**Background**

Players of folk dance music want a two-row diatonic button accordion that can be carried, played standing and repaired for decades. It hangs on shoulder straps. The right hand plays the melody, and the left works the bellows, basses and chords. We are a small musical-instrument workshop, strong in woodwork and hand tuning. Tooling pays only where one instrument uses dozens of the same piece. We plan 300 instruments a year at a middle price, so cost matters, but not ahead of tone or repair.

**Goals**

- 21 melody buttons in rows of G and C, with different notes on push and pull. Each note has two voices, slightly apart in pitch.
- Melody notes from 150 Hz or lower to 1,100 Hz or higher.
- Eight left-hand buttons, four basses and four chords, and a thumb control that moves the bellows silently.
- Bellows draw of at least 350 mm.
- Button travel of 3.5 to 5 mm, with no button needing more than 2.5 N.
- Both ends open without tools for tuning.

**Constraints**

- Shut, and without its shoulder straps, it fits within 400 mm long, 330 mm high and 210 mm deep.
- Mass of 4.5 kg at most.
- Notes speak from 100 Pa to 1.5 kPa, and no closed note leaks at 1.5 kPa.
- Each shoulder-strap anchor, the left-hand hold and the end face under that hand take 80 N.
- Shoulder straps adjust by at least 70 mm, and the hand hold adjusts too.
- Repairers must be able to fit the trade's reed plates. Melody and chord plates are 15.4 mm wide, 25 to 46 mm long and 2.5 mm thick. The lowest basses are 68 × 19.5 × 3 mm.
- It is played indoors and in dry weather outdoors, with damp hands.

---

**What the hands and the air ask**

Three loads set the sizes. Air at 1.5 kPa tries to lift every closed pallet when the bellows is pushed. Fingers allow at most 2.5 N to hold those pallets down. The straps pull with 80 N, about twice the instrument's weight. The trade's reed plates then decide how much room the inside needs.

**Finding room for the reeds**

Two voices for 21 buttons need 42 melody plates. Laid flat, the lowest notes of both rows put four 46 mm plates end to end, which is 184 mm. The 210 mm depth limit, less two 9 mm walls and 21 mm of projecting bass buttons, leaves 171 mm. So the plates stand upright on both faces of wooden blocks, which reach into the bellows.

One long row also fails. Twenty-one plates edge to edge take 21 × 15.4 = 323 mm, and two walls make 341 mm against a 330 mm limit. I use two blocks, for 11 and 10 buttons at 19.5 mm pitch. The cases become 280 × 156 mm.

The blocks are routed spruce, 22 mm thick, with 9 mm chambers from each face. One hole in the soundboard feeds the chambers of both voices. The blocks stand on plywood feet and are clamped over thin leather, so a repairer can lift a whole row out. The melody blocks leave 40 − 22 − 5 = 13 mm between facing plates for the tongues to swing.

**Reeds that can be tuned**

Plates are aluminium, with laser-cut slots broached to 0.05 mm clearance round the tongue. Tongues are spring steel, ground to the thickness of each note. A 22.5 mm tongue ground to 0.27 mm sounds 0.1616 × 0.00027 × 5,120 / 0.0225² = 441 Hz, close to A4. The tuner files the rest. The eight lowest tongues carry brass weights, so that they can be low without being thin.

**Bellows**

Each fold has two walls about 20 mm deep. Opened 41° each, they give 2 × 20 × sin 41° = 26 mm. Twelve folds would draw 315 mm and miss the target. Sixteen draw 420 mm, and each takes only 4.25 mm when shut.

Coated cloth forms the hinges, card keeps the walls flat and thin leather seals the corners. Nickel-silver guards cover the 64 outer corners. Cloth, card and leather are die-cut, except that the leather corner caps are pressed over a former. The guards are stamped, because 19,200 a year earn a tool.

**Melody keys**

All 21 levers turn on one 3 mm axle, 9.75 mm apart. Pallets 15 mm wide would overlap at that spacing, so they lie in two rows, 40 and 80 mm from the axle. The long levers pass between the near pallets, which leave 4.5 mm for a 2 mm lever.

A spring of 1 mm wire with 17° of preload gives about 74 N·mm. The outer button, 71 mm from the axle, starts at 74 / 71 = 1.0 N. The inner one, at 54 mm, ends at 94 / 54 = 1.7 N. Levers are laser-cut steel with one bent tab for the button. Combs guide both arms, and a felt in the keyboard housing stops them.

The housing is routed maple, set back so that the buttons face forward. An aluminium plate covers it, and a pierced nickel-silver grille closes the rest of the case end.

**Basses and air**

Bass buttons slide in the front board. Their wire rods turn bell cranks, which lift pallets on the bass soundboard. The cranks lie in two rows, one for each row of buttons.

The air key is a rocker whose button stands through the bass cover under the thumb. It opens a 20 × 20 mm hole with no reeds behind it. The 30 buttons are one moulded part, 9,000 a year.

**Cases that open by hand**

Case and frame boards are 9 and 13 mm maple, routed, rebated, glued and painted. Plywood soundboards sit in grooves, because they must stay flat and airtight. A lip on each bellows frame locates its case, and a 3 mm sponge gasket is squeezed to 2 mm.

The gasket covers 4,260 mm². At about 30 kPa it pushes back with 128 N, or 32 N on each of four latches. Each latch is a flat stainless hook with a 1.5 mm ramp that draws the joint shut. A wave washer keeps it stiff on its pivot.

**Straps and their anchors**

The shoulder straps loop through a bent steel bracket at one end of the treble case and a flat lug at the other, both bolted through the boards. The bracket's two 4 mm legs, 2.5 mm thick, see 80 × 7 / 8.3 = 67 MPa in a straight pull. If one strap pulls to the rear, the nearer leg sees 60 × 15 / 4.2 = 214 MPa. The lug is loaded across its flat. At its nearer bolt, 51 mm from the outer strap, it sees 80 × 51 / 24.5 = 167 MPa. Its 8 mm bar, if it carried that load alone from the slot's end, would see 80 × 31 / 8.3 = 299 MPa. Both are S355 steel, which yields at 355 MPa.

**Bought parts**

Screws, bolts, nuts, washers, rivets, clips, press studs, T-nuts, thumb screws, buckles and rubber feet are standard items.

**Order of assembly**

1. Glue the cases round their soundboards, and fit the corner metal, bracket and lug.
2. Build the bellows between its frames.
3. Rivet and tune the tongues, add the valves and wax the plates on their blocks.
4. Clamp the blocks in first, so that the pallets bed on soundboards already in their final shape.
5. Thread and screw in the actions, and glue the levers into the seated pallets.
6. Fit the keyboard, rods, buttons, grille, cover and hand strap.
7. Latch the ends on, add the straps, test for leaks and fine-tune.

**Check against the brief**

- Controls and voices: met, with 21, 8 and 1 buttons, each with its own pallet and spring, and two plates for every melody button, the second tuned 15 cents sharp.
- Range: met, 123 to 1,319 Hz against 150 to 1,100 Hz.
- Draw: met, 420 mm for 350 mm.
- Button travel: met, 4.2 to 4.3 mm, within 3.5 to 5 mm.
- Button force: met by calculation for the 29 note buttons. The worst, an inner melody button against a 1.5 kPa pull, takes (74 + 18) / 54 = 1.7 N, under 2.5 N. The air button is to be tested. It ends its stroke at about 1.9 N, but to open it against a pull of 1.5 kPa takes about (70 + 40) / 48 = 2.3 N, and a stiff spring could use up the rest. Then it needs less preload.
- Opening without tools: met, by four hand latches an end. Reeds on the facing sides of two blocks are reached by unclamping a block, which takes a screwdriver.
- Size: met, about 354 × 300 × 182 mm over hand strap, bracket and bass buttons, inside 400 × 330 × 210 mm.
- Mass: met by estimate, 3.9 kg of 4.5 kg.
- Closed notes at 1.5 kPa: to be tested. The bass pallets are weakest. Once the coil settles on its axle, the spring presses with about 0.55 N, against 0.0015 N/mm² × 300 mm² = 0.45 N. A weak spring would use most of that margin, and would have to be wound further.
- Speaking from 100 Pa to 1.5 kPa: to be tested. The room for tongue swing rests on a rule of thumb.
- 80 N loads: met by the anchors' steel, as above. The maple round their bolts, only 6.5 mm thick at the lug, has still to be worked out. The hand strap sees 80 / (33.6 × 3) = 0.8 MPa at its holes. The 4 mm cover, over a 126 mm span, sees about 7.5 MPa. Both are low against some 20 MPa for leather and 30 MPa for plywood, but the screws in wood are to be tested.
- Strap adjustment: met, 80 mm left and 84 mm right, where 70 mm is asked. The hand strap has four settings over 24 mm.
- Trade reed plates: met, 25 to 46 × 15.4 × 2.5 mm and 68 × 19.5 × 3 mm.
- Damp hands: apart from small plated or blackened screws, the hands touch paint, stainless steel, nickel silver, plastic and leather. Wear and rust are to be tested.
- Outdoors: not shown. Whether the reed wax holds in a black case in the sun is to be tested.
- Price: not costed. It must be, at 300 a year, before release.

Some trade-offs remain. The bass pallets lift 5.3 mm, more than the notes need, because the short cranks share the common button travel. The latches have no detent and rely on friction. Whether knocks can open them is still open; if so, their seats need a notch. The lever rails are glued without dowels.

design.py (build123d, millimetres) builds the pieces and their assembly, and ends with product, the parts list, where each made piece names the folder of its shop programs. Its other words: bodies: what moves as one, the first standing still; joins: how the copies of a body hold; joints: a tree, each at 0 in the pose drawn; stops: copies that meet at the end of a range; loops: pins that close a linkage; springs: their two ends; order: each copy with the way it comes from, and how far; show: about six seconds of the product at work; slings: cloth or cord fast to two bodies; limbs: a latch, tab or flap that bends as part of its piece; yearly: how many are made in a year; spec: the ratings, loads, sizes and flows of such a product. Part 1 of 3:

FILE: design.py
import math
from collections import Counter

from build123d import *

# x runs from the bass end to the treble end, y to the rear; heights are counted from mid-height.
# It stands on its head: in playing, -z is at the chin and +z on the knee.

# Cases and bellows frames
HEIGHT, DEPTH = 280, 156
BASS_W, TREBLE_W, FRAME_W, JOINT = 48, 50, 39.5, 2
WALL, REBATE, CORNER_R, PLY = 9, 3, 5, 4
PLAY = 0.4  # on each side of a piece that drops into its place
FRAME_WALL, LIP, SHOULDER = 13, 4.5, WALL + PLAY  # each frame's lip enters its case
BASS_GROOVE, TREBLE_GROOVE = 3, 8  # from the joint to the soundboard
GASKET_W, GASKET_T = 5, 3  # soft sponge, of about 30 kPa when squeezed into the joint, so that a thumb shuts the latches
STRIP_T, STRIP_LEG, STRIP_GAP = 0.5, 9, 0.5
MID = HEIGHT / 2 + STRIP_T
SCREW_D, PILOT, CLEAR, SMALL_PILOT, SMALL_CLEAR = 2.9, 2, 3.2, 1.6, 2.4  # the small ones are for screws of 2 and 2.2
BOLT_D, BOLT_CLEAR, BOLT_SINK, BOLT_WASHER = 4, 4.5, 9, (9, 4.3, 0.8)  # the straps' anchors are bolted through the case

# Bellows
FOLDS, FOLD_PITCH, FOLD_INSET = 16, 4.25, 2.5
PLEAT_W, PLEAT_T, PLEAT_DEPTH, CORNER_GAP = 4, 1, 21, 8  # the gap lies between the mitred ends of two pleats
SKIN, GUSSET_LAP, TAPE_LEG, CAP_DEPTH, FILLER_L = 0.3, 4, 6, 12, 20  # skin: cloth and pared leather
GUSSET_SPARE = 10  # in the valley, where the gap grows by 6.5 at full draw
GUARD_T, GUARD_R, GUARD_LEG, GUARD_SKIRT = 0.4, 4, 4, 2
CREST_R = (FOLD_PITCH - PLEAT_W) / 2 + PLEAT_T
VALLEY_W, VALLEY_DEPTH = PLEAT_W - 2 * PLEAT_T, PLEAT_DEPTH - PLEAT_T
# a card backs each wall of a cloth pleat: it stands up into the tape of its crest, and leaves the valley to bend
CARD_T, CARD_OVER, CARD_DEPTH = PLEAT_T - SKIN, 0.9, VALLEY_DEPTH - VALLEY_W / 2
GUSSET_W, GUSSET_DEPTH = CORNER_GAP + 2 * GUSSET_LAP, VALLEY_DEPTH * math.sqrt(2) + CORNER_GAP / 2
FOLD_ANGLE, PINCH = 10, 0.1  # degrees that each side of a fold opens; the guards' bite

# Places along x
BASS_FRAME = BASS_W + JOINT
FOLDS_FROM = BASS_FRAME + FRAME_W
FOLDS_TO = FOLDS_FROM + FOLDS * FOLD_PITCH + PLEAT_W
TREBLE_FRAME = FOLDS_TO + FRAME_W
TREBLE_CASE = TREBLE_FRAME + JOINT
TREBLE_END = TREBLE_CASE + TREBLE_W
BASS_BOARD, TREBLE_BOARD = BASS_W - BASS_GROOVE - PLY, TREBLE_CASE + TREBLE_GROOVE + PLY  # the pallets' seats
INSIDE_H, INSIDE_D = HEIGHT - 2 * WALL, DEPTH - 2 * WALL
KEYBOARD_H = INSIDE_H - 2 * PLAY

# Latches and closing straps
LATCH_Z, LATCH_PIVOT, LATCH_HOOK, LATCH_T = 90, 15.5, 17.5, 1.2  # pivot and hook from the edges of frame and case
LATCH_EYE, LATCH_BAR, LATCH_HEAD, LATCH_NOTCH = 15, 6, (12, 14), 4
LATCH_RAMP, RAMP_FROM, RAMP_TO = 1.5, 4, 12  # rise, and degrees from the seat
LATCH_OPEN, LATCH_SWING = 30, 345  # degrees: clear of its screw, and round to the screw's other side
LATCH_REACH = LATCH_PIVOT + JOINT + LATCH_HOOK
WASHER_D, WASHER_T = 10, 1
WAVE_D, WAVE_T = 7, 0.5  # a wave washer keeps each latch stiff
CLOSER_FROM, CLOSER_TO, CLOSER_W, CLOSER_T, STUD_X, CLOSER_X, CREASE_IN = 51, 185, 16, 2, 77, 178.5, 2
SOCKET_D, SOCKET_BORE, SOCKET_T = 10, 6, 0.4

# Actions: about each axle X points away from the soundboard, Y to the rear (for the air key, to the front), Z along it
AXLE_D, PIVOT_D, LEVER_T, HUB_D, BAR_W = 3, 3.1, 2, 8, 5
RAIL_H, RAIL_FROM, RAIL_TO, CARRIER_T, CARRIER_SCREW, CURL = 10, 6, 20, 1.2, 11, 270
LEVER_SLOT, SPRING_SLOT, CARRIER_END = (2.3, 5), (3.8, 13), 12  # slots: width, reach behind the axle
GUIDE_FROM, GUIDE_TO, GUIDE_SLOT, GUIDE_DEPTH = 19, 25, 2.5, 7
AXLE_OVER, AXLE_CLIP_D = 3, 9.7  # with a clip off, the axle draws out of its curl
RAIL_TOP = PIVOT_D / 2 + CARRIER_T
AXLE_H = RAIL_H + RAIL_TOP
PALLET_L, PALLET_W, AIR_PALLET_W, PALLET_T, PALLET_SLOPE, PALLET_SLOT, FACING_T = 28, 15, 28, 6, 30, 2.2, 2
PORT_L, PORT_W, AIR_PORT_W, PORT_R = 20, 10, 20, 4
SPRINGS = {"Treble spring": (1, 2, 17), "Bass spring": (0.7, 3, 22), "Air spring": (1, 2, 16)}  # wire, turns, degrees of preload
COIL_GAP, SPRING_HEEL, SPRING_LEG, SPRING_BEND, SPRING_OVER = 0.05, 11, 14, 2, 2.5

# Keyboard
BUTTON_D, BUTTON_H, BUTTON_R, BUTTON_RECESS, BUTTON_HOLE = 13, 9, 2.5, (4.6, 2), 15
BUTTON_DRIFT = 0.4  # a hole lies at the middle of its button's arc
BUTTON_WALL, BUTTON_CROWN, BUTTON_BOSS, DRAFT = 1.7, 3, 6, 1
PITCH, OUTER_X, INNER_X, OUTER_KEYS, INNER_KEYS = 19.5, 299, 281.5, 11, 10
FACE_Y, FACE_T, FACE_TO, HOUSING_TO, HOUSING_R = 36, 2, 311, 312, 6
FACE_FROM, GRILLE_TAB, GRILLE_TABS = TREBLE_END - 3, 10, (-80, 0, 80)  # the plate carries the grille's rear edge
FACE_SCREWS = [(x, s * z) for x, z in ((261, 123), (307, 123), (307, 2.5 * PITCH)) for s in (1, -1)]
FACE_SCREW_D, FACE_PILOT, EYE_AT = 2.5, 1.7, (258, 43)
HOUSING_FROM, WELL_TO, WELL_H, WELL_R, SCALLOP_DEPTH = 234, 303, 222, 4, 6
HOUSING_SCREWS, FELT_T, FELT_FROM, FELT_H, KEY_GUIDE = (243, (-90, 0, 90)), 2, 275, 214, 262
TREBLE_AXLE, OUTER_ARM, INNER_ARM = 45, 80, 40  # y of the axle, and from there to the pallets
KEY_FRONT, KEY_GAP, TAB_W, TAB_THREAD = 0.5, 4.5, 6, 2  # the key arm's front edge, its way to the felt
TAB_Y, TAB_Z = FACE_Y + FACE_T - TREBLE_AXLE, PITCH / 4
OUTER_REACH, INNER_REACH = (x - TREBLE_BOARD - AXLE_H for x in (OUTER_X, INNER_X))
WELL_Y = TREBLE_AXLE + KEY_FRONT + BAR_W + KEY_GAP + FELT_T

# Bass keys: from the chin, each row has a chord, its bass, a chord and its bass
BASS_PITCH, BASS_KEYS, BASS_X = 21, 4, (19, 35.5)
PLATE_L, PLATE_W, PLATE_T, PLATE_ARCH, PLATE_R, PLATE_SCREW = 120, 27, 6, 6, 2, 47
PLATE_X = sum(BASS_X) / 2
BASS_STROKE, BUFFER_D, BUFFER_T = 4.2, 12, 1.5
STEM_D, STEM_L, STEM_HOLE, STEM_BORE, STEM_PILOT, ROD_BORE = 6, 28, 6.6, 8, 1.8, 2.1
BASS_ARM, CRANK, CRANK_SLOT = 23, 19, (3.2, 2.2)
ROD_D, ROD_R, ROD_FROM, ROD_JOG, HOOK, HOOK_OVER = 2, 3, 10, 21, 4.5, 3.5  # from the front face
# outer and inner row: its x, the y of its axle, how far its levers lie above its buttons, the length of its rods' jog
BASS_ROWS = [(BASS_X[0], -12, BASS_PITCH / 2, 15), (BASS_X[1], 49, HOOK, 30)]
CLIP_D, CLIP_T, CLIP_GAP = 6.5, 0.8, 0.3

# Air key: a rocker, whose button stands through the cover under the thumb and is pressed inward
AIR_Z, AIR_REACH, AIR_ARM, AIR_FRONT, AIR_SUNK, AIR_FELT, AIR_DRIFT = -78, 48, 46, -6.5, 2, 12, 3
AIR_TAB = AIR_SUNK + AXLE_H - BASS_BOARD
# lever: reach of its button, arm of its pallet and that arm's turn, front edge of its key arm, face of its tab, edge that meets the felt
KEY_LEVERS = {"Outer lever": (OUTER_REACH, OUTER_ARM, 0, KEY_FRONT, TAB_Y, KEY_FRONT + BAR_W),
              "Inner lever": (INNER_REACH, INNER_ARM, 0, KEY_FRONT, TAB_Y, KEY_FRONT + BAR_W),
              "Air lever": (AIR_REACH, AIR_ARM, -90, AIR_FRONT, AIR_TAB, AXLE_H - FELT_T - KEY_GAP)}

# Reeds, of the trade's plate sizes
# plate length: width, thickness, tongue's width, width of its foot, its distance from the middle
REEDS = {68: (19.5, 3, 5, 8, 4.2), **{length: (15.4, 2.5, 3.4, 6, 3.3) for length in (46, 40, 35, 30, 25)}}
# plate length: strip, length of the tip that keeps that thickness, degrees of set, and the thickness that gives each note
# The foot keeps the whole strip, so that a tongue bends from its root and not from its rivet
# As ground, a tongue is within half a semitone; the tuner scrapes it true, and the second treble voice 15 cents sharp
TONGUES = {
    68: (0.8, 18, 1.2, {"C2": 0.5, "D2": 0.54, "E2": 0.59, "F2": 0.61, "G2": 0.66, "A2": 0.73}),
    46: (0.6, 12, 1.7, {"B2": 0.25, "C3": 0.26, "D3": 0.28, "E3": 0.3, "F3": 0.32, "F#3": 0.33, "G3": 0.34, "A3": 0.37, "B3": 0.41}),
    40: (0.6, 3, 1, {"B3": 0.27, "C4": 0.29, "D4": 0.32, "E4": 0.35, "F4": 0.37}),
    35: (0.6, 0, 1, {"F#4": 0.23, "G4": 0.24, "G#4": 0.26, "A4": 0.27, "B4": 0.31, "C5": 0.33}),
    30: (0.6, 0, 0.7, {"C5": 0.195, "D5": 0.22, "E5": 0.25, "F5": 0.26, "G5": 0.3}),
    25: (0.6, 0, 0.6, {"F#5": 0.14, "A5": 0.165, "B5": 0.185, "C6": 0.2, "D6": 0.225, "E6": 0.255}),
}
SIDE_GAP, WEIGHT, WEIGHT_BACK = 0.05, (4, 2), 0.5  # a brass weight on each bass tongue stands back from the tip, to clear the slot's end as it tilts
WEIGHT_L = TONGUES[68][1] - WEIGHT_BACK
HEEL, ROOT, TOE, RIVET_Y, RIVET_D = 1.5, 10, 2.5, 4, 1.6  # along the plate
TONGUE_HOLE = RIVET_D + 0.2  # lets a tongue be centred in its slot before the rivet is set
RIVETS = {"Bass rivet": [68], "Tenor rivet": [46], "Reed rivet": [40, 35, 30, 25]}
VALVE_T, VALVE_FROM, VALVE_LAP, VALVE_R, VALVED = 0.5, 5.5, 1, 2, (68, 46, 40, 35, 30)
BOOSTER_W, BOOSTER_T, BOOSTERS = 3, 0.2, {68: 45, 46: 28}  # leaves of film that lay the long valves flat again
BLOCK_T, CHAMBER, CHAMBER_R, LAND, CAP, WAX_GAP, BRIDGE_T = 22, 9, 2.5, 1.2, 7, 1.6, 3
SWING_FROM, SWING_DEPTH = 48, 14  # a bass chamber is deeper where its tongue's weighted tip swings
FOOT_T, FOOT_W, FOOT_EAR, FOOT_FORK = 9, 31, 5, 5
CHAMOIS_T, NIP = 1, 0.1  # a block's gasket is only nipped, so that the soundboard stays flat
CLEAT_L, CLEAT_W, CLEAT_R, CLAMP_W, CLAMP_NOSE, CLAMP_T = 16, 9, 2, 8, 4, 2
CLEAT_H = FOOT_T + CHAMOIS_T - NIP
CLEAT_RIDGE, CLEAT_RELIEF = 2.5, 1  # a clamp rocks on this ridge, so that its screw presses it on the block's foot
# block: pitch, and push/pull of the plates on one face and on the other, from the chin; + joins two plates on one chamber
G_ROW = "B2/D3 D3/F#3 G3/A3 B3/C4 D4/E4 G4/F#4 B4/A4 D5/C5 G5/E5 B5/F#5 D6/A5"
C_ROW = "E3/G3 G3/B3 C4/D4 E4/F4 G4/A4 C5/B4 E5/D5 G5/F5 C6/A5 E6/B5"
BLOCKS = {
    "G": (PITCH, G_ROW, G_ROW),
    "C": (PITCH, C_ROW, C_ROW),
    "Outer": (BASS_PITCH, "G4/F#4+B4/A4 G2/D2 G4/G4+C5/B4 C2/G2", "D4/D4 G3/D3 E4/D4 C3/G3"),  # G/D and C/G
    "Inner": (BASS_PITCH, "G#4/A4+B4/C5 E2/A2 A4/A4+C5/C5 F2/F2", "E4/E4 E3/A3 F4/F4 F3/F3"),  # E/Am and F/F
}

# Grille: a band of five flowers, each with its stems (three points of an arc) and leaves (ends, width)
GRILLE_T, CLOTH_T, GRILLE_Y, WINDOW, GRILLE_SCREW = 1, 0.5, -22, (246, 96), -19
FLOWER_PITCH, FLOWERS, PETALS, FLOWER_R, PETAL_D, HEART_D, PETAL_SLIT, STEM_W = 50, 5, 12, 8.5, 5.5, 3, (4.5, 1), 2.6
STEMS = [
    ((-34, 50), (-24, 21), (8, 18)), ((8, 18), (11, 23), (12, 29)), ((12, 29), (17, 29), (21, 27)),
    ((-33, 36), (-20, 27), (-5, 27)), ((-22, 50), (-15, 33), (-16, 16)), ((-15, 32), (-13, 41), (-8, 50)),
    ((-11, 46), (-6, 36), (-5, 27)), ((3, 50), (4, 35), (10, 23)), ((-8, 14), (-14, 6), (-30, 5)),
    ((24, 23), (20, 16), (14, 13)), ((-3, 15), (-1, 12), (0, 8)), ((12, -15), (21, -11), (33, -13)),
    ((3, -19), (-10, -28), (-3, -41)), ((-6, -38), (-5, -44), (-7, -50)), ((-18, -20), (-15, -25), (-10, -27)),
    ((-20, -32), (-15, -34), (-9, -35)), ((12, -19), (29, -30), (32, -50)), ((17, -20), (14, -35), (22, -50)),
    ((6, -30), (20, -32), (32, -41)), ((6, -30), (6, -41), (11, -49)), ((9, -49), (13, -43), (14, -36)),
]
LEAVES = [
    ((-6, 27), (4, 37), 5), ((8, 19), (14, 6), 4), ((17, 18), (13, 1), 5), ((7, -1), (23, 5), 5),
    ((-18, 11), (-16, -15), 8), ((-5, -6), (-22, -24), 7), ((3, -7), (4, -25), 8), ((6, -7), (14, -24), 6),
    ((-5, -41), (6, -34), 4),
]

BATTEN, LEDGE, COVER_SCREW = 12, (6, 10), 45  # battens and ledges carry the cover all round
SOUND_HOLE, SOUND_PITCH, SOUND_COUNT, SOUND_Z, SOUND_ROWS = 8, 20, 7, 15, (-50, -34)
FOOT_AT, FOOT_D, FOOT_H = (42, 108), 20, 15  # the feet stand higher than the air button
HAND_W, HAND_T, HAND_END, HAND_ROOM, HAND_R, HAND_SCREW = 40, 3, 24, 40, 14, 12
HAND_HOLES, HAND_PITCH = 4, 8  # two thumb screws at the chin end set the room for the hand, from 40 down to 15
THUMB_D, THUMB_HEAD, T_NUT, T_FLANGE = 3, (12, 2.5), (4.2, 6), (11, 0.8)
HAND_PLATE, HAND_X = (40, 14, 1.5), 15
HAND_PATH = [(HAND_END, (HEIGHT + HAND_T) / 2), (-HAND_ROOM / 2, (HEIGHT + HAND_T) / 2), (-HAND_ROOM, 60), (-HAND_ROOM, -45), (-HAND_T / 2, -90), (-HAND_T / 2, -135)]

# Shoulder straps: an upper and a lower part, buckled together; a screw rivet shuts the loop round each anchor
STRAP_W, STRAP_T, STITCH_IN, STITCH_W, STITCH_DEEP, STRAP_PITCH = 20, 4, 3, 0.6, 0.3, 20.5
LOOP_R, LOOP_BACK, LOOP_RUN, LAP, TIP = 6, 30, 12.6, 15, 5
POST_D, POST_L, POST_THREAD, POST_HEAD = 4, 7, (3, 5), (9, 1.2)  # shorter than both straps are thick, so that it squeezes them
BUCKLE_WIRE, BUCKLE_SIZE, BUCKLE_TILT, PRONG_D, PRONG_TILT, PRONG_SLOT, KEEPER_X = 2.5, 24, 34, 2, 70, 3, -21
STRAP_HOLE, FIRST_HOLE, TAIL_Z = 4.5, 36.4, LOOP_R + STRAP_T + 0.1
HOLE_ROWS, TAIL = {"Right": (4, 28), "Left": (5, 20)}, {"Right": 30, "Left": 70}  # count and pitch; what stands past the buckle
# how each part lies, from its top end: a straight run, then a bend's angle, radius and slant
LIES = {
    "Right upper": [(37, -30, 38, -7), (16, -98, 29, 42), (34, -81, 37, -48), (70, -64, 19, -59), 51],
    "Right lower": [(TAIL["Right"] + 99, -154, 15, -60), (26, -45, 16, -4), (20, -27, 21, 31), (17, -41, 34, 40), (15, -50, 29, 23),
                    (10, -76, 22, -1), (6, -14, 290, 0), (24, 104, 29, 41), (24, -45, 45, -40), 51],
    "Left upper": [(36, -46, 48, 0), (65, -65, 49, 51), (10, -98, 54, 50), (27, -119, 25, -40), (11, -57, 72, -16),
                   (12, -30, 94, -27), (12, -21, 63, -3), (11, -80, 53, 20), (7, -21, 40, 30), 81],
    "Left lower": [(TAIL["Left"] + 27.5, -89, 9, 20), (16, -13, 55, -5), 35],
}
DROOP = {"Right": 13, "Left": 23}
BRACKET_W, BRACKET_T, BRACKET_SLOT, BRACKET_BAR, BRACKET_EDGE, BRACKET_R = 50, 2.5, 42, 8, 7, 3
BRACKET_Y, BRACKET_H, BRACKET_BOLTS, BRACKET_BEND = 38, 15, (12, 24), 4  # its bar's place and height, from there to its bolts, its bend
LUG_AT, LUG_TURN, LUG_SLOT = (TREBLE_END + 31, 12), 18, 6  # its bar lies under the keyboard
LUG_FROM, LUG_TO, LUG_Y, LUG_W, LUG_BOLTS = 220, 272, 18, 28, (228, 243)  # its tail is let into the case

C, LO, HI = Align.CENTER, Align.MIN, Align.MAX
SIDES = FRONT, TOP, BACK, BOTTOM = Vector(0, -1, 0), Vector(0, 0, 1), Vector(0, 1, 0), Vector(0, 0, -1)


def row(count, pitch):
    return [(i - (count - 1) / 2) * pitch for i in range(count)]


TREBLE_STATIONS = row(OUTER_KEYS + INNER_KEYS, PITCH / 2)
BASS_STATIONS = row(BASS_KEYS, BASS_PITCH)
# action: the places of its levers, and of its screws
CARRIERS = {"Treble": (TREBLE_STATIONS, TREBLE_STATIONS[::2]), "Bass": (BASS_STATIONS, BASS_STATIONS[::3]), "Air": ([0], [-6, 11])}
BASS_BUTTONS = [(x, z) for x in BASS_X for z in BASS_STATIONS]
TREBLE_BUTTONS = [(x, z) for x, n in ((OUTER_X, OUTER_KEYS), (INNER_X, INNER_KEYS)) for z in row(n, PITCH)]


# ---- Cases: a board's outer face is z = 0, and Y runs away from the joint ----

def drill(holes):
    for x, y, d, depth in holes:
        with Locations((x, y)):
            Cylinder(d / 2, depth, align=(C, C, HI), mode=Mode.SUBTRACT)


LATCH_HOLES = [(z, LATCH_HOOK, PILOT, WALL) for z in (-LATCH_Z, LATCH_Z)]
TREBLE_BOARD_SIZE, BASS_BOARD_SIZE = (TREBLE_W, TREBLE_GROOVE), (BASS_W, BASS_GROOVE)
# board: upright or not, width, groove, holes (x, y, diameter, depth)
BOARDS = {
    "Treble front": (True, *TREBLE_BOARD_SIZE, LATCH_HOLES),
    "Treble back": (True, *TREBLE_BOARD_SIZE, LATCH_HOLES + [(z, HOUSING_SCREWS[0] - TREBLE_CASE, CLEAR, WALL) for z in HOUSING_SCREWS[1]]),
    "Treble top": (False, *TREBLE_BOARD_SIZE, [(-BRACKET_Y - y, TREBLE_W / 2, BOLT_CLEAR, WALL) for y in BRACKET_BOLTS]),
    "Treble bottom": (False, *TREBLE_BOARD_SIZE, []),
    "Bass front": (True, *BASS_BOARD_SIZE, LATCH_HOLES + [(z, BASS_W - x, STEM_HOLE, WALL) for x, z in BASS_BUTTONS] + [(s * PLATE_SCREW, BASS_W - PLATE_X, SMALL_PILOT, WALL) for s in (-1, 1)]),
    "Bass back": (True, *BASS_BOARD_SIZE, LATCH_HOLES),
    "Bass top": (False, *BASS_BOARD_SIZE, [(s * HAND_SCREW, BASS_W - HAND_X, PILOT, WALL) for s in (-1, 1)]),
    "Bass bottom": (False, *BASS_BOARD_SIZE, []),
}


def make_case_board(name):
    upright, width, groove, holes = BOARDS[name]
    length = HEIGHT if upright else INSIDE_D + 2 * REBATE
    with BuildPart() as board:
        Box(length, width, WALL, align=(C, LO, HI))
        if upright:
            fillet(board.edges().filter_by(Axis.Y).group_by(Axis.Z)[-1], CORNER_R)
            with Locations(*[(x, 0, -WALL) for x in row(2, length - WALL)]):
                Box(WALL, width, REBATE, align=(C, LO, LO), mode=Mode.SUBTRACT)
        with Locations((0, groove, -WALL)):
            Box(length, PLY, REBATE, align=(C, LO, LO), mode=Mode.SUBTRACT)
        drill(holes)
    return board.part


LUG_SEAT = (LUG_Y, TREBLE_W + BRACKET_R, LUG_W + 2 * PLAY, 2 * (TREBLE_END + BRACKET_R + PLAY - LUG_FROM), BRACKET_R + PLAY)  # place, size, radius
LUG_HOLES = [(LUG_Y, x - TREBLE_CASE) for x in LUG_BOLTS]


def make_treble_bottom():
    with BuildPart() as board:
        add(make_case_board("Treble bottom"))
        with BuildSketch(Plane.XY.offset(-WALL)), Locations(LUG_SEAT[:2]):
            RectangleRounded(*LUG_SEAT[2:])
        extrude(amount=BRACKET_T, mode=Mode.SUBTRACT)
        with Locations(*LUG_HOLES):
            CounterSinkHole(BOLT_CLEAR / 2, BOLT_SINK / 2, counter_sink_angle=90)
    return board.part


FRAME_PILOT = 9.5  # blind, to keep the air in

FRAME_HOLES = {name: [(z, y, PILOT, FRAME_PILOT) for z, y in ((-LATCH_Z, LATCH_PIVOT), (LATCH_Z, LATCH_PIVOT), (0, strap))]
               for name, strap in (("Bass frame side", STUD_X - BASS_FRAME), ("Treble frame side", TREBLE_FRAME - CLOSER_X))}


def make_frame_board(name):
    upright = name in FRAME_HOLES
    length = HEIGHT if upright else DEPTH - 2 * SHOULDER
    with BuildPart() as board:
        with Locations((0, -LIP)):
            Box(length, FRAME_W + LIP, FRAME_WALL, align=(C, LO, HI))
            Box(length, LIP, SHOULDER, align=(C, LO, HI), mode=Mode.SUBTRACT)
        if upright:
            fillet(board.edges().filter_by(Axis.Y).group_by(Axis.Z)[-1], CORNER_R)
            with Locations(*[(x, -LIP, -SHOULDER) for x in row(2, length - FRAME_WALL)]):
                Box(FRAME_WALL, FRAME_W + LIP, FRAME_WALL, align=(C, LO, HI), mode=Mode.SUBTRACT)
            drill(FRAME_HOLES[name])
    return board.part


def make_corner_strip(length, capped):
    """Wraps the corner at the origin; a case's strip has a tab bent over its outer end."""
    with BuildPart() as strip:
        with BuildSketch():
            with Locations((-STRIP_LEG - CORNER_R, -STRIP_LEG - CORNER_R)):
                RectangleRounded(2 * (STRIP_LEG + CORNER_R + STRIP_T), 2 * (STRIP_LEG + CORNER_R + STRIP_T), CORNER_R + STRIP_T)
                RectangleRounded(2 * (STRIP_LEG + CORNER_R), 2 * (STRIP_LEG + CORNER_R), CORNER_R, mode=Mode.SUBTRACT)
            Rectangle(2 * STRIP_LEG, 2 * STRIP_LEG, mode=Mode.INTERSECT)
        extrude(amount=length)
        if capped:
            with BuildSketch(Plane.XY.offset(length)), Locations((-STRIP_LEG, 0)):
                Rectangle(STRIP_LEG - CORNER_R - STRIP_GAP, STRIP_T, align=LO)
            revolve(axis=Axis((0, -STRIP_GAP, length), (1, 0, 0)), revolution_arc=90)
            with BuildSketch(Plane.XY.offset(length + STRIP_GAP)) as cap:
                with Locations((-STRIP_LEG, -STRIP_LEG)):
                    Rectangle(STRIP_LEG + STRIP_T, STRIP_LEG - STRIP_GAP, align=LO)
                fillet(cap.vertices().sort_by(Axis((0, 0, 0), (1, 1, 0)))[-1], CORNER_R)
            extrude(amount=STRIP_T)
    return strip.part


def make_frame_gasket():
    with BuildPart() as gasket:
        with BuildSketch():
            RectangleRounded(HEIGHT, DEPTH, CORNER_R)
            Rectangle(HEIGHT - 2 * GASKET_W, DEPTH - 2 * GASKET_W, mode=Mode.SUBTRACT)
        extrude(amount=GASKET_T)
    return gasket.part


# air holes: height, y, width
TREBLE_PORTS = [(z - TAB_Z, TREBLE_AXLE - (OUTER_ARM if x == OUTER_X else INNER_ARM), PORT_W) for x, z in TREBLE_BUTTONS]
BASS_PORTS = [(z + up, axle - BASS_ARM, PORT_W) for _, axle, up, _ in BASS_ROWS for z in BASS_STATIONS]
BASS_PORTS += [(AIR_Z - TAB_Z, AIR_ARM, AIR_PORT_W)]


def make_soundboard(holes):
    with BuildPart() as board:
        with BuildSketch():
            Rectangle(INSIDE_H + 2 * REBATE, INSIDE_D + 2 * REBATE)
            for z, y, width in holes:
                with Locations((z, y)):
                    RectangleRounded(width, PORT_L, PORT_R, mode=Mode.SUBTRACT)
        extrude(amount=PLY)
    return board.part


def make_latch():
    """Turns about the origin, drawn taut between its screws. A ramp squeezes the gasket; the seat behind it is a plain arc."""
    slack, seat = (CLEAR - SCREW_D) / 2, LATCH_REACH + SCREW_D / 2
    ramp = [(LATCH_REACH, RAMP_FROM), (seat, RAMP_FROM), (seat + LATCH_RAMP, RAMP_TO), (LATCH_REACH, RAMP_TO)]
    with BuildPart() as latch:
        with BuildSketch():
            Circle(LATCH_EYE / 2)
            Rectangle(LATCH_REACH, LATCH_BAR, align=(LO, C))
            with Locations((LATCH_REACH, 0)):
                RectangleRounded(*LATCH_HEAD, LATCH_BAR / 2)
                with Locations((LATCH_HEAD[0] / 2 + LATCH_NOTCH - 1, 0), (0, -LATCH_HEAD[1] / 2 - LATCH_NOTCH + 1)):
                    Circle(LATCH_NOTCH, mode=Mode.SUBTRACT)
            SlotArc(Edge.make_circle(LATCH_REACH - slack, start_angle=0, end_angle=RAMP_TO), CLEAR, mode=Mode.SUBTRACT)
            Polygon(*[Vector(r, 0).rotate(Axis.Z, angle) for r, angle in ramp], align=None, mode=Mode.SUBTRACT)
            with Locations((slack, 0)):
                Circle(CLEAR / 2, mode=Mode.SUBTRACT)
        extrude(amount=LATCH_T)
    return latch.part


def make_closing_strap():
    with BuildPart() as strap:
        with BuildSketch():
            with Locations(((CLOSER_FROM + CLOSER_TO) / 2 - CLOSER_X, 0)):
                RectangleRounded(CLOSER_TO - CLOSER_FROM, CLOSER_W, 1.5)
            Circle(CLEAR / 2, mode=Mode.SUBTRACT)
            with Locations((STUD_X - CLOSER_X, 0)):
                Circle(SOCKET_BORE / 2 + SOCKET_T, mode=Mode.SUBTRACT)
        extrude(amount=CLOSER_T)
        with Locations(*[(CLOSER_FROM - CLOSER_X, y, CLOSER_T) for y in row(2, CLOSER_W - 2 * CREASE_IN)]):
            Box(CLOSER_TO - CLOSER_FROM, STITCH_W / 2, STITCH_DEEP, align=(LO, C, HI), mode=Mode.SUBTRACT)
    return strap.part


# ---- Bellows: Y runs along it, Z outward ----

def channel(inside, thickness, depth):
    """A U in the YZ plane, open at z = 0 and hanging below it."""
    with BuildSketch(Plane.YZ, mode=Mode.PRIVATE) as section:
        SlotOverall(2 * depth, inside + 2 * thickness, rotation=90)
        SlotOverall(2 * (depth - thickness), inside, rotation=90, mode=Mode.SUBTRACT)
        split(bisect_by=Plane.XZ)
    return section.sketch


def crest(inside, thickness, leg):
    """The same U, turned over a crest: its round begins at z = 0."""
    return Pos(0, 0, -leg) * Rot(180, 0, 0) * channel(2 * inside, thickness, leg + inside + thickness)


def mitred_length(side, gap):
    """Along a crest, between two mitres that leave this gap across each corner."""
    return side - 2 * FOLD_INSET - gap * math.sqrt(2)


def corner_outline(width, depth):
    """A strip that runs from the rounded tip of a corner, down its diagonal."""
    with BuildSketch(mode=Mode.PRIVATE) as outline:
        Polygon((0, 0), (-width / 2, -width / 2), (-width / 2, -depth), (width / 2, -depth), (width / 2, -width / 2), align=None)
        fillet(outline.vertices().sort_by(Axis.Y)[-1], GUARD_R)
    return outline.sketch


def make_pleat(side):
    length = mitred_length(side, CORNER_GAP)
    with BuildPart() as pleat:
        extrude(channel(VALLEY_W, SKIN, VALLEY_DEPTH + SKIN), length / 2, both=True)
        with BuildSketch(Plane.XZ):
            Trapezoid(length, PLEAT_DEPTH, 45, align=(C, LO), rotation=180)
        extrude(amount=PLEAT_W, both=True, mode=Mode.INTERSECT)
    return pleat.part


def make_card(side):
    with BuildPart() as card:
        with BuildSketch(), Locations((0, CARD_OVER)):
            Trapezoid(mitred_length(side, CORNER_GAP) + 2 * CARD_OVER, CARD_DEPTH + CARD_OVER, 45, align=(C, LO), rotation=180)
        extrude(amount=CARD_T)
    return card.part


# half a gusset, as width and depth: it widens below the ends of the tapes
DIAMOND = [(0, 0), (GUSSET_W / 2, GUSSET_W / 2), (GUSSET_W / 2, GUSSET_W / 2 + TAPE_LEG * math.sqrt(2)), ((GUSSET_W + GUSSET_SPARE) / 2, GUSSET_DEPTH)]


def make_gusset():
    """A diamond of leather, lapped on both pleats. It is glued in at full draw, so that no stroke can pull it taut."""
    with BuildPart() as gusset:
        extrude(channel(VALLEY_W - 2 * SKIN, SKIN, GUSSET_DEPTH), GUSSET_W, both=True)
        with BuildSketch(Plane.XZ) as diamond:
            Polygon(*[(-x, -y) for x, y in DIAMOND], *[(x, -y) for x, y in DIAMOND[:0:-1]], align=None)
            fillet(diamond.vertices().sort_by(Axis.Y)[-1], GUARD_R)
        extrude(amount=PLEAT_W, both=True, mode=Mode.INTERSECT)
    return gusset.part


def make_corner_filler():  # levels the gap where the last pleats are glued to a frame
    with BuildPart() as filler:
        extrude(corner_outline(CORNER_GAP, FILLER_L), PLEAT_T)
    return filler.part


def make_edge_tape(side):
    """Hinges and seals a crest, from gusset to gusset."""
    length, top = mitred_length(side, GUSSET_W), CREST_R + 2 * SKIN
    with BuildPart() as tape:
        extrude(crest(CREST_R, SKIN, TAPE_LEG), side / 2, both=True)
        with BuildSketch(Plane.XZ), Locations((0, top)):
            Trapezoid(length + 2 * top, TAPE_LEG + 2 * top, 45, align=(C, LO), rotation=180)
        extrude(amount=PLEAT_W, both=True, mode=Mode.INTERSECT)
    return tape.part


def along_corner(section, leg):
    """Sweeps a section of the YZ plane round a fold's corner."""
    reach = (GUARD_R + leg) / math.sqrt(2)
    with BuildPart(mode=Mode.PRIVATE) as swept:
        with BuildLine(Plane.XZ) as path:
            FilletPolyline((-reach, -reach), (0, 0), (reach, -reach), radius=GUARD_R)
        sweep(Pos(-reach, 0, -reach) * Rot(0, -45, 0) * section, path.line)
    return swept.part


def make_corner_cap():
    """Seals the corner of a crest: it is glued over the ends of both tapes and the tips of both gussets."""
    inside = CREST_R + SKIN
    with BuildPart() as cap:
        add(along_corner(crest(inside, SKIN, GUARD_SKIRT), 2 * CAP_DEPTH))
        for y in (inside + SKIN, -inside):
            extrude(Plane.XZ.offset(-y) * corner_outline(2 * CAP_DEPTH + 2, CAP_DEPTH + 2), SKIN)
        split(bisect_by=Plane.XY.offset(-CAP_DEPTH))
    return cap.part


GUARD_INSIDE = CREST_R + 2 * SKIN - PINCH


def make_corner_guard():
    return along_corner(crest(GUARD_INSIDE, GUARD_T, GUARD_SKIRT), GUARD_LEG)


# ---- Actions ----

def lever_outline(arm):
    """The hub, and the bar that is glued into the pallet."""
    with BuildSketch(mode=Mode.PRIVATE) as outline:
        Circle(HUB_D / 2)
        Polygon((0, 0), (-RAIL_TOP, 0), (-RAIL_TOP - BAR_W, -BAR_W), (-RAIL_TOP - BAR_W, -arm - PALLET_L / 3),
                (-RAIL_TOP, -arm - PALLET_L / 3), (-RAIL_TOP, -HUB_D - RAIL_TOP), (0, -HUB_D), align=None)
    return outline.sketch


def key_outline(name):
    """A button lever in the flat, as far as the bend of its tab."""
    reach, arm, turn, front, tab, back = KEY_LEVERS[name]
    with BuildSketch(mode=Mode.PRIVATE) as outline:
        add(lever_outline(arm), rotation=turn)
        with Locations((0, front)):
            Rectangle(reach, BAR_W, align=LO)
        with Locations((reach, back)):
            Rectangle(TAB_W, back - tab - 2 * LEVER_T, align=(C, HI))
    return outline.sketch


def make_key_lever(name):
    reach, *_, tab, _ = KEY_LEVERS[name]
    bend_y, bend_z = tab + 2 * LEVER_T, 1.5 * LEVER_T
    with BuildPart() as lever:
        extrude(key_outline(name), LEVER_T / 2, both=True)
        Hole(PIVOT_D / 2)
        revolve(lever.faces().filter_by(Plane.XZ).sort_by_distance((reach, bend_y, 0))[0], Axis((0, bend_y, bend_z), (-1, 0, 0)), 90)
        with BuildSketch(Plane.XZ.offset(-tab)):
            with Locations((reach, bend_z)):
                Rectangle(TAB_W, TAB_Z - bend_z, align=(C, LO))
            with Locations((reach, TAB_Z)):
                Circle(TAB_W / 2)
                Circle(TAB_THREAD / 2, mode=Mode.SUBTRACT)
        extrude(amount=-LEVER_T)
    return lever.part


CRANK_PIN = Vector(CRANK, -BASS_STROKE / 2)


def make_bass_lever():
    with BuildPart() as lever:
        with BuildSketch():
            add(lever_outline(BASS_ARM))
            SlotCenterPoint(CRANK_PIN / 2, CRANK_PIN, HUB_D - 1)
            with Locations(CRANK_PIN):
                SlotOverall(*CRANK_SLOT, mode=Mode.SUBTRACT)
        extrude(amount=LEVER_T / 2, both=True)
        Hole(PIVOT_D / 2)
    return lever.part


def span(name):
    """Middle and length of a carrier and its rail."""
    stations, screws = CARRIERS[name]
    first, last = screws[0], max(stations[-1] + TAB_Z, screws[-1])
    return (first + last) / 2, last - first + CARRIER_END


def carrier_slots(name):
    return [(z + aside, *slot) for z in CARRIERS[name][0] for aside, slot in ((0, LEVER_SLOT), (TAB_Z, SPRING_SLOT))]


def make_carrier(name):  # a slotted leaf, curled round the axle
    middle, length = span(name)
    with BuildPart() as carrier:
        with Locations((-RAIL_TOP, 0, middle)):
            Box(CARRIER_T, RAIL_TO, length, align=(LO, LO, C))
        revolve(carrier.faces().sort_by(Axis.Y)[0], Axis.Z, CURL)
        with BuildSketch(Plane.YZ):
            for z, width, reach in carrier_slots(name):
                with Locations((reach, z)):
                    Rectangle(reach + HUB_D, width, align=(HI, C))
            with Locations(*[(CARRIER_SCREW, z) for z in CARRIERS[name][1]]):
                Circle(SMALL_CLEAR / 2)
        extrude(amount=HUB_D, both=True, mode=Mode.SUBTRACT)
    return carrier.part


def make_rail(name):
    middle, length = span(name)
    with BuildPart() as rail:
        with Locations((-middle, RAIL_FROM)):
            Box(length, RAIL_TO - RAIL_FROM, RAIL_H, align=(C, LO, HI))
        drill([(-z, CARRIER_SCREW, SMALL_PILOT, RAIL_H) for z in CARRIERS[name][1]])
    return rail.part


def make_lever_guide():  # one comb keeps the treble pallets over their holes, another the buttons in theirs
    with BuildPart() as guide:
        with Locations((0, -GUIDE_TO)):
            Box(span("Treble")[1], GUIDE_TO - GUIDE_FROM, RAIL_H, align=(C, LO, HI))
            with GridLocations(PITCH / 2, 0, len(TREBLE_STATIONS), 1):
                Box(GUIDE_SLOT, GUIDE_TO - GUIDE_FROM, GUIDE_DEPTH, align=(C, LO, HI), mode=Mode.SUBTRACT)
    return guide.part


def make_axle(name):
    middle, length = span(name)
    with BuildPart() as axle:
        with Locations((0, 0, middle)):
            Cylinder(AXLE_D / 2, length + 2 * AXLE_OVER)
        chamfer(axle.edges().filter_by(GeomType.CIRCLE), AXLE_D / 6)
    return axle.part


def wire_along(path, d):
    with BuildPart(mode=Mode.PRIVATE) as wire:
        with BuildSketch(Plane(path @ 0, z_dir=path % 0)):
            Circle(d / 2)
        sweep(path=path)
    return wire.part


def spring_tips(wire, turns):
    """The hook over the lever, and the heel on the rail."""
    x = wire / 2 - RAIL_TOP
    return Vector(x, -SPRING_LEG, -SPRING_OVER), Vector(x, SPRING_HEEL, TAB_Z + turns * (wire + COIL_GAP) / 2)


def make_spring(wire, turns, _preload):  # winds tighter as the key goes down
    (hook, heel), height = spring_tips(wire, turns), turns * (wire + COIL_GAP)
    coil = Helix(wire + COIL_GAP, height, -hook.X, (0, 0, heel.Z - height), lefthand=True).rotate(Axis.Z, 180)
    with BuildLine() as path:
        FilletPolyline(hook, (hook.X, hook.Y, heel.Z - height), coil @ 0, radius=SPRING_BEND)
        add(coil)
        Line(coil @ 1, heel)
    return wire_along(path.wire(), wire)


def make_pallet(width):
    with BuildPart() as pallet:
        with BuildSketch(Plane.XZ):
            Trapezoid(PALLET_L, PALLET_T, 90 - PALLET_SLOPE, align=(C, LO))
        extrude(amount=width / 2, both=True)
        with Locations((0, 0, RAIL_H - BAR_W - FACING_T)):
            Box(PALLET_L, PALLET_SLOT, PALLET_T, align=(C, C, LO), mode=Mode.SUBTRACT)
    return pallet.part


def make_pad(length, width, thickness):
    """Pallet facings, key felts and valve boosters."""
    with BuildPart() as pad:
        with BuildSketch():
            RectangleRounded(length, width, 1)
        extrude(amount=thickness)
    return pad.part


def make_button():
    lean = math.tan(math.radians(DRAFT))
    rim, boss, core = BUTTON_D / 2, BUTTON_BOSS / 2, BUTTON_H - BUTTON_CROWN
    (recess, deep), hole = BUTTON_RECESS, SMALL_CLEAR / 2
    with BuildPart() as button:
        with BuildSketch(Plane.XZ) as section:
            Polygon((hole, 0), (boss, 0), (boss + core * lean, core), (rim - BUTTON_WALL - core * lean, core), (rim - BUTTON_WALL, 0), (rim, 0),
                    (rim - BUTTON_H * lean, BUTTON_H), (recess / 2, BUTTON_H), (recess / 2 - deep * lean, BUTTON_H - deep), (hole, BUTTON_H - deep), align=None)
            fillet(section.vertices().group_by(Axis.Y)[-1].sort_by(Axis.X)[-1], BUTTON_R)
            fillet(section.vertices().filter_by_position(Axis.Y, core - 0.1, core + 0.1), BUTTON_WALL / 3)
        revolve()
    return button.part


def make_stem():  # the rod stops short of its bore's floor, so that the button is levelled as it is glued
    with BuildPart() as stem:
        Cylinder(STEM_D / 2, STEM_L, align=(C, C, HI))
        drill([(0, 0, STEM_PILOT, STEM_BORE)])
        with Locations((0, 0, -STEM_L)):
            Cylinder(ROD_BORE / 2, STEM_BORE, align=(C, C, LO), mode=Mode.SUBTRACT)
    return stem.part


def rod_points(x, axle, up, jog):
    """From the stem, past the pallets, to a hook that stands up through the crank."""
    over, pin = BASS_BOARD - AXLE_H - CRANK - x, DEPTH / 2 + axle + CRANK_PIN.Y
    return [(0, ROD_FROM, 0), (0, ROD_JOG, 0), (over, ROD_JOG + jog, up - HOOK), (over, pin, up - HOOK), (over, pin, up + HOOK_OVER)]


OUTER_ROD, INNER_ROD = (rod_points(*bass_row) for bass_row in BASS_ROWS)


def make_rod(points):
    return wire_along(FilletPolyline(*points, radius=ROD_R).wire(), ROD_D)


def make_ring(outside, bore, thickness):
    """Washers, clips and felt buffers."""
    with BuildPart() as ring:
        Cylinder(outside / 2, thickness, align=(C, C, LO))
        Hole(bore / 2)
    return ring.part


def make_button_plate():  # wide enough for both rows of stems
    with BuildPart() as plate:
        with BuildSketch():
            with BuildLine():
                x, y = PLATE_L / 2 - PLATE_ARCH, PLATE_W / 2
                for s in (1, -1):
                    ThreePointArc((s * x, -y), (s * PLATE_L / 2, 0), (s * x, y))
                    Line((-x, s * y), (x, s * y))
            make_face()
        extrude(amount=-PLATE_T)
        fillet(plate.edges().group_by(Axis.Z)[-1], PLATE_R)
        drill(PLATE_HOLES)
    return plate.part


PLATE_HOLES = [(z, PLATE_X - x, STEM_HOLE, PLATE_T) for x, z in BASS_BUTTONS] + [(z, 0, SMALL_CLEAR, PLATE_T) for z in row(2, 2 * PLATE_SCREW)]


# ---- Keyboard: X runs down it, Y is the instrument's x, and z = 0 faces the front ----

HOUSING_T, WELL_DEPTH = INSIDE_D / 2 - FACE_Y - FACE_T, WELL_Y - FACE_Y - FACE_T
HOUSING_PILOT, EYE_HOLE = 11.5, (-KEYBOARD_H / 2, EYE_AT[0], FACE_Y + FACE_T - EYE_AT[1])
SCALLOPS = [(z, OUTER_X + BUTTON_DRIFT, BUTTON_HOLE, SCALLOP_DEPTH) for z in row(OUTER_KEYS, PITCH)]


def make_housing():  # it unscrews, to free the action
    with BuildPart() as housing:
        with Locations((0, HOUSING_FROM)):
            Box(KEYBOARD_H, HOUSING_TO - HOUSING_FROM, HOUSING_T, align=(C, LO, HI))
        fillet(housing.edges().filter_by(Axis.X).group_by(Axis.Y)[-1].sort_by(Axis.Z)[0], HOUSING_R)
        with BuildSketch(), Locations((0, WELL_TO)):
            RectangleRounded(WELL_H, 2 * (WELL_TO - HOUSING_FROM), WELL_R, align=(C, HI))
        extrude(amount=-WELL_DEPTH, mode=Mode.SUBTRACT)
        drill(SCALLOPS + [(z, x, FACE_PILOT, HOUSING_PILOT) for x, z in FACE_SCREWS])
        with Locations(*[(z, HOUSING_SCREWS[0], -HOUSING_T) for z in HOUSING_SCREWS[1]]):
            Cylinder(PILOT / 2, HOUSING_PILOT, align=(C, C, LO), mode=Mode.SUBTRACT)
        with Locations(Pos(EYE_HOLE) * Rot(0, -90, 0)):
            drill([(0, 0, SMALL_PILOT, HOUSING_PILOT)])
    return housing.part

def make_face_plate():
    with BuildPart() as plate:
        with BuildSketch():
            with Locations((0, FACE_FROM)):
                RectangleRounded(KEYBOARD_H, FACE_TO - FACE_FROM, 1, align=(C, LO))
            with Locations(*[(z, TREBLE_END) for z in GRILLE_TABS]):
                Rectangle(GRILLE_TAB + 2 * PLAY, FACE_T, align=(C, LO), mode=Mode.SUBTRACT)
            with Locations(*[(z, x + BUTTON_DRIFT) for x, z in TREBLE_BUTTONS]):
                Circle(BUTTON_HOLE / 2, mode=Mode.SUBTRACT)
        extrude(amount=FACE_T)
        with Locations(*[(z, x, FACE_T) for x, z in FACE_SCREWS]):
            CounterSinkHole(FACE_SCREW_D / 2 + 0.1, FACE_SCREW_D, counter_sink_angle=90)
    return plate.part


GRILLE_HOLES = [(z, GRILLE_SCREW) for z in row(2, INSIDE_H - CLEAT_W)]


def make_grille():
    with BuildSketch() as spray:
        for points in STEMS:
            SlotArc(Edge.make_three_point_arc(*points), STEM_W)
        for a, b, width in LEAVES:
            with BuildLine():
                SagittaArc(a, b, width / 2)
                SagittaArc(b, a, width / 2)
            make_face()
        Circle(FLOWER_R)
        with PolarLocations(FLOWER_R, PETALS):
            Circle(PETAL_D / 2)
        with PolarLocations(FLOWER_R - PETAL_D / 2, PETALS, start_angle=180 / PETALS):
            SlotOverall(*PETAL_SLIT, mode=Mode.SUBTRACT)
        Circle(HEART_D / 2, mode=Mode.SUBTRACT)
    with BuildSketch() as window:
        Rectangle(*WINDOW)
        with GridLocations(FLOWER_PITCH, 0, FLOWERS + 2, 1):
            add(spray.sketch, mode=Mode.SUBTRACT)
    with BuildPart() as grille:
        with BuildSketch():
            with Locations((0, FACE_Y)):
                RectangleRounded(INSIDE_H, DEPTH / 2 + FACE_Y, 1, align=(C, HI))
            with Locations(*[(z, FACE_Y) for z in GRILLE_TABS]):
                Rectangle(GRILLE_TAB, FACE_T, align=(C, LO))
            with Locations((0, GRILLE_Y)):
                add([opening for opening in window.faces() if opening.area > PETAL_SLIT[0] * PETAL_SLIT[1] * 0.9], mode=Mode.SUBTRACT)
            with Locations(*GRILLE_HOLES):
                Circle(CLEAR / 2, mode=Mode.SUBTRACT)
        extrude(amount=GRILLE_T)
    return grille.part


def make_grille_cloth():
    with BuildPart() as cloth:
        with Locations((0, FACE_Y)):
            Box(INSIDE_H, INSIDE_D / 2 + FACE_Y, CLOTH_T, align=(C, HI, HI))
        drill([(z, y, CLEAR, CLOTH_T) for z, y in GRILLE_HOLES])
    return cloth.part


# ---- Reeds and blocks: X runs along the row, Y away from the block's foot ----

def make_reed_plate(length):
    width, thickness, tongue, _, aside = REEDS[length]
    with BuildPart() as plate:
        with BuildSketch():
            Rectangle(width, length, align=(C, LO))
            with Locations((aside, ROOT), (-aside, ROOT)):
                Rectangle(tongue + 2 * SIDE_GAP, length - ROOT - TOE + SIDE_GAP, align=(C, LO), mode=Mode.SUBTRACT)
        extrude(amount=thickness / 2, both=True)
        with Locations((aside, RIVET_Y), (-aside, RIVET_Y)):
            Hole(RIVET_D / 2)
    return plate.part


def tongue_place(length, back):
    """On the underside of a tongue as it is set, so far back from its tip."""
    return Pos(0, ROOT) * Rot(TONGUES[length][2], 0, 0) * Pos(0, length - ROOT - TOE - back)


def make_tongue(length, note):
    (_, _, width, foot, _), (strip, tip, _, ground) = REEDS[length], TONGUES[length]
    with BuildPart() as tongue:
        with BuildSketch():
            with Locations((0, HEEL)):
                Rectangle(foot, ROOT - HEEL - 1, align=(C, LO))
                Rectangle(width, ROOT - HEEL, align=(C, LO))
            with Locations((0, RIVET_Y)):
                Circle(TONGUE_HOLE / 2, mode=Mode.SUBTRACT)
        extrude(amount=strip)
        with Locations(tongue_place(length, 0)):
            Box(width, length - ROOT - TOE, ground[note], align=(C, HI, LO))
            if tip:
                Box(width, tip, strip, align=(C, HI, LO))
    return tongue.part


def make_bar(length, width, height):
    """Reed weights, bridges and ledges."""
    with BuildPart() as bar:
        Box(length, width, height, align=(C, C, HI))
    return bar.part


def make_valve(length):
    lap = SIDE_GAP + VALVE_LAP
    with BuildPart() as valve:
        with BuildSketch(), Locations((0, VALVE_FROM)):
            RectangleRounded(REEDS[length][2] + 2 * lap, length - TOE + lap - VALVE_FROM, VALVE_R, align=(C, LO))
        extrude(amount=VALVE_T)
    return valve.part


def stack(chamber):
    """Start, length and notes of each plate on a chamber; a plate has the size that takes both its notes."""
    plates, start = [], 0
    for notes in (plate.split("/") for plate in chamber.split("+")):
        plates.append((start, next(n for n in TONGUES if set(notes) <= set(TONGUES[n][3])), notes))
        start += plates[-1][1] + WAX_GAP
    return plates


def stacks(name):
    """Turn of the face, place along the block and plates of each chamber."""
    pitch, *faces = BLOCKS[name]
    return [(turn, x, stack(chamber)) for turn, face in zip((0, 180), faces) for x, chamber in zip(row(len(face.split()), pitch), face.split())]


def chambers(name):
    """Turn of the face, place along the block, width and height of each chamber."""
    return [(turn, x, REEDS[plates[0][1]][0] - 2 * LAND, sum(plates[-1][:2]) - LAND) for turn, x, plates in stacks(name)]


def swing_pockets(name):
    """Place along the block, middle, width and length of the deep end of each bass chamber."""
    return [(x, (SWING_FROM + height) / 2, width, height - SWING_FROM) for _, x, width, height in chambers(name) if height == max(REEDS) - LAND]


def ports(name):
    return [x for turn, x, _ in stacks(name) if not turn]


def block_outline(name):
    heights = [height + LAND + CAP for turn, _, _, height in chambers(name) if not turn]
    end = len(heights) * BLOCKS[name][0] / 2 + LAND
    return [(-end, 0), (end, 0), (end, heights[-1]), (-end, heights[0])]


BRIDGE = (REEDS[35][0] - 2 * LAND, WAX_GAP + 2 * LAND, BRIDGE_T)  # carries the waxed seam between two chord plates


def make_reed_block(name):
    with BuildPart() as block:
        with BuildSketch():
            Polygon(*block_outline(name), align=None)
        extrude(amount=BLOCK_T / 2, both=True)
        for turn, x, width, height in chambers(name):
            with BuildSketch(Plane(Pos(x, 0) * Rot(0, turn, 0)).offset(BLOCK_T / 2)):
                RectangleRounded(width, 2 * height, CHAMBER_R)
            extrude(amount=-CHAMBER, mode=Mode.SUBTRACT)
        for x, y, width, length in swing_pockets(name):
            with BuildSketch(Plane.XY.offset(BLOCK_T / 2)), Locations((x, y)):
                RectangleRounded(width, length, CHAMBER_R)
            extrude(amount=-SWING_DEPTH, mode=Mode.SUBTRACT)
    return block.part


def foot_length(name):
    return len(ports(name)) * BLOCKS[name][0] + 2 * FOOT_EAR


def make_block_foot(name, thickness):  # also the gasket under it
    with BuildPart() as foot:
        with BuildSketch():
            Rectangle(foot_length(name) + 2 * FOOT_FORK, FOOT_W)
            with GridLocations(foot_length(name) + CLEAT_W, 0, 2, 1):
                RectangleRounded(CLEAT_W + 2 * PLAY, CLEAT_L + 2 * PLAY, CLEAT_R, mode=Mode.SUBTRACT)
            with Locations(*[(x, 0) for x in ports(name)]):
                RectangleRounded(PORT_W, PORT_L, PORT_R, mode=Mode.SUBTRACT)
        extrude(amount=thickness)
    return foot.part


def make_cleat():
    with BuildPart() as cleat:
        with BuildSketch():
            RectangleRounded(CLEAT_L, CLEAT_W, CLEAT_R)
        extrude(amount=-CLEAT_H)
        with Locations((0, CLEAT_RIDGE - CLEAT_W / 2)):
            Box(CLEAT_L, CLEAT_W, CLEAT_RELIEF, align=(C, LO, HI), mode=Mode.SUBTRACT)
        Hole(PILOT / 2)
    return cleat.part


def make_clamp():
    with BuildPart() as clamp:
        with BuildSketch():
            SlotCenterPoint((0, CLAMP_NOSE / 2), (0, 0), CLAMP_W)
            Circle(CLEAR / 2, mode=Mode.SUBTRACT)
        extrude(amount=CLAMP_T)
    return clamp.part


# ---- Bass cover and hand strap ----

BATTEN_Z = (INSIDE_H - BATTEN) / 2
BATTEN_HOLES = [(s * y, 0, d, BATTEN) for s in (-1, 1) for y, d in ((COVER_SCREW, PILOT), (HAND_SCREW, T_NUT[0]))]
COVER_SCREWS = [(z, y) for z in (BATTEN_Z, -BATTEN_Z) for y in (-COVER_SCREW, COVER_SCREW)]
COVER_HOLES = [(*at, CLEAR, PLY) for at in COVER_SCREWS + [(-BATTEN_Z, y) for y in (-HAND_SCREW, HAND_SCREW)]]
COVER_HOLES += [(SOUND_Z + z, y, SOUND_HOLE, PLY) for y in SOUND_ROWS for z in row(SOUND_COUNT, SOUND_PITCH)]
AIR_SLOT = (AIR_Z, -AIR_REACH - AIR_DRIFT / 2, BUTTON_HOLE, BUTTON_HOLE + AIR_DRIFT, 7)  # place, size and radius: the cover lifts off over the button
HAND_SETTINGS = [i * HAND_PITCH - BATTEN_Z for i in range(HAND_HOLES)]


def make_batten():
    with BuildPart() as batten:
        Box(INSIDE_D, BATTEN, BATTEN, align=(C, C, HI))
        drill(BATTEN_HOLES)
    return batten.part


def make_cover():
    with BuildPart() as cover:
        with BuildSketch():
            Rectangle(INSIDE_H - 2 * PLAY, INSIDE_D - 2 * PLAY)
            with Locations(AIR_SLOT[:2]):
                RectangleRounded(*AIR_SLOT[2:], mode=Mode.SUBTRACT)
        extrude(amount=-PLY)
        drill(COVER_HOLES)
    return cover.part


def make_hand_strap():
    with BuildPart() as strap:
        with BuildLine(Plane.XZ) as path:
            FilletPolyline(*HAND_PATH, radius=HAND_R)
        with BuildSketch(Plane.YZ.offset(HAND_END)), Locations((0, HAND_PATH[0][1])):
            Rectangle(HAND_W, HAND_T)
        sweep(path=path.line)
        for y in (-HAND_SCREW, HAND_SCREW):
            with Locations(Pos(HAND_X, y, HEIGHT / 2), *[Pos(0, y, z) * Rot(0, -90, 0) for z in HAND_SETTINGS]):
                Cylinder(CLEAR / 2, 3 * HAND_T, mode=Mode.SUBTRACT)
    return strap.part


def make_strap_plate():
    with BuildPart() as plate:
        with BuildSketch():
            RectangleRounded(*HAND_PLATE[:2], 4)
            with GridLocations(2 * HAND_SCREW, 0, 2, 1):
                Circle(CLEAR / 2, mode=Mode.SUBTRACT)
        extrude(amount=HAND_PLATE[2])
    return plate.part


# ---- Shoulder straps: X runs along a strap, and Z out of its grain side ----

TOP_LOOP = [(LAP, LOOP_BACK, LOOP_R, 0), (LOOP_RUN, -180 - LOOP_BACK, LOOP_R, 0)]


def strap_path(name):
    *bends, run = LIES[name]
    start, way = (TOP_LOOP, -1) if "upper" in name else ([], 1)
    return [*start, *bends, (run, way * (180 + LOOP_BACK), LOOP_R, 0), (LOOP_RUN, -way * LOOP_BACK, LOOP_R, 0), (LAP, 0, 0, 0)]
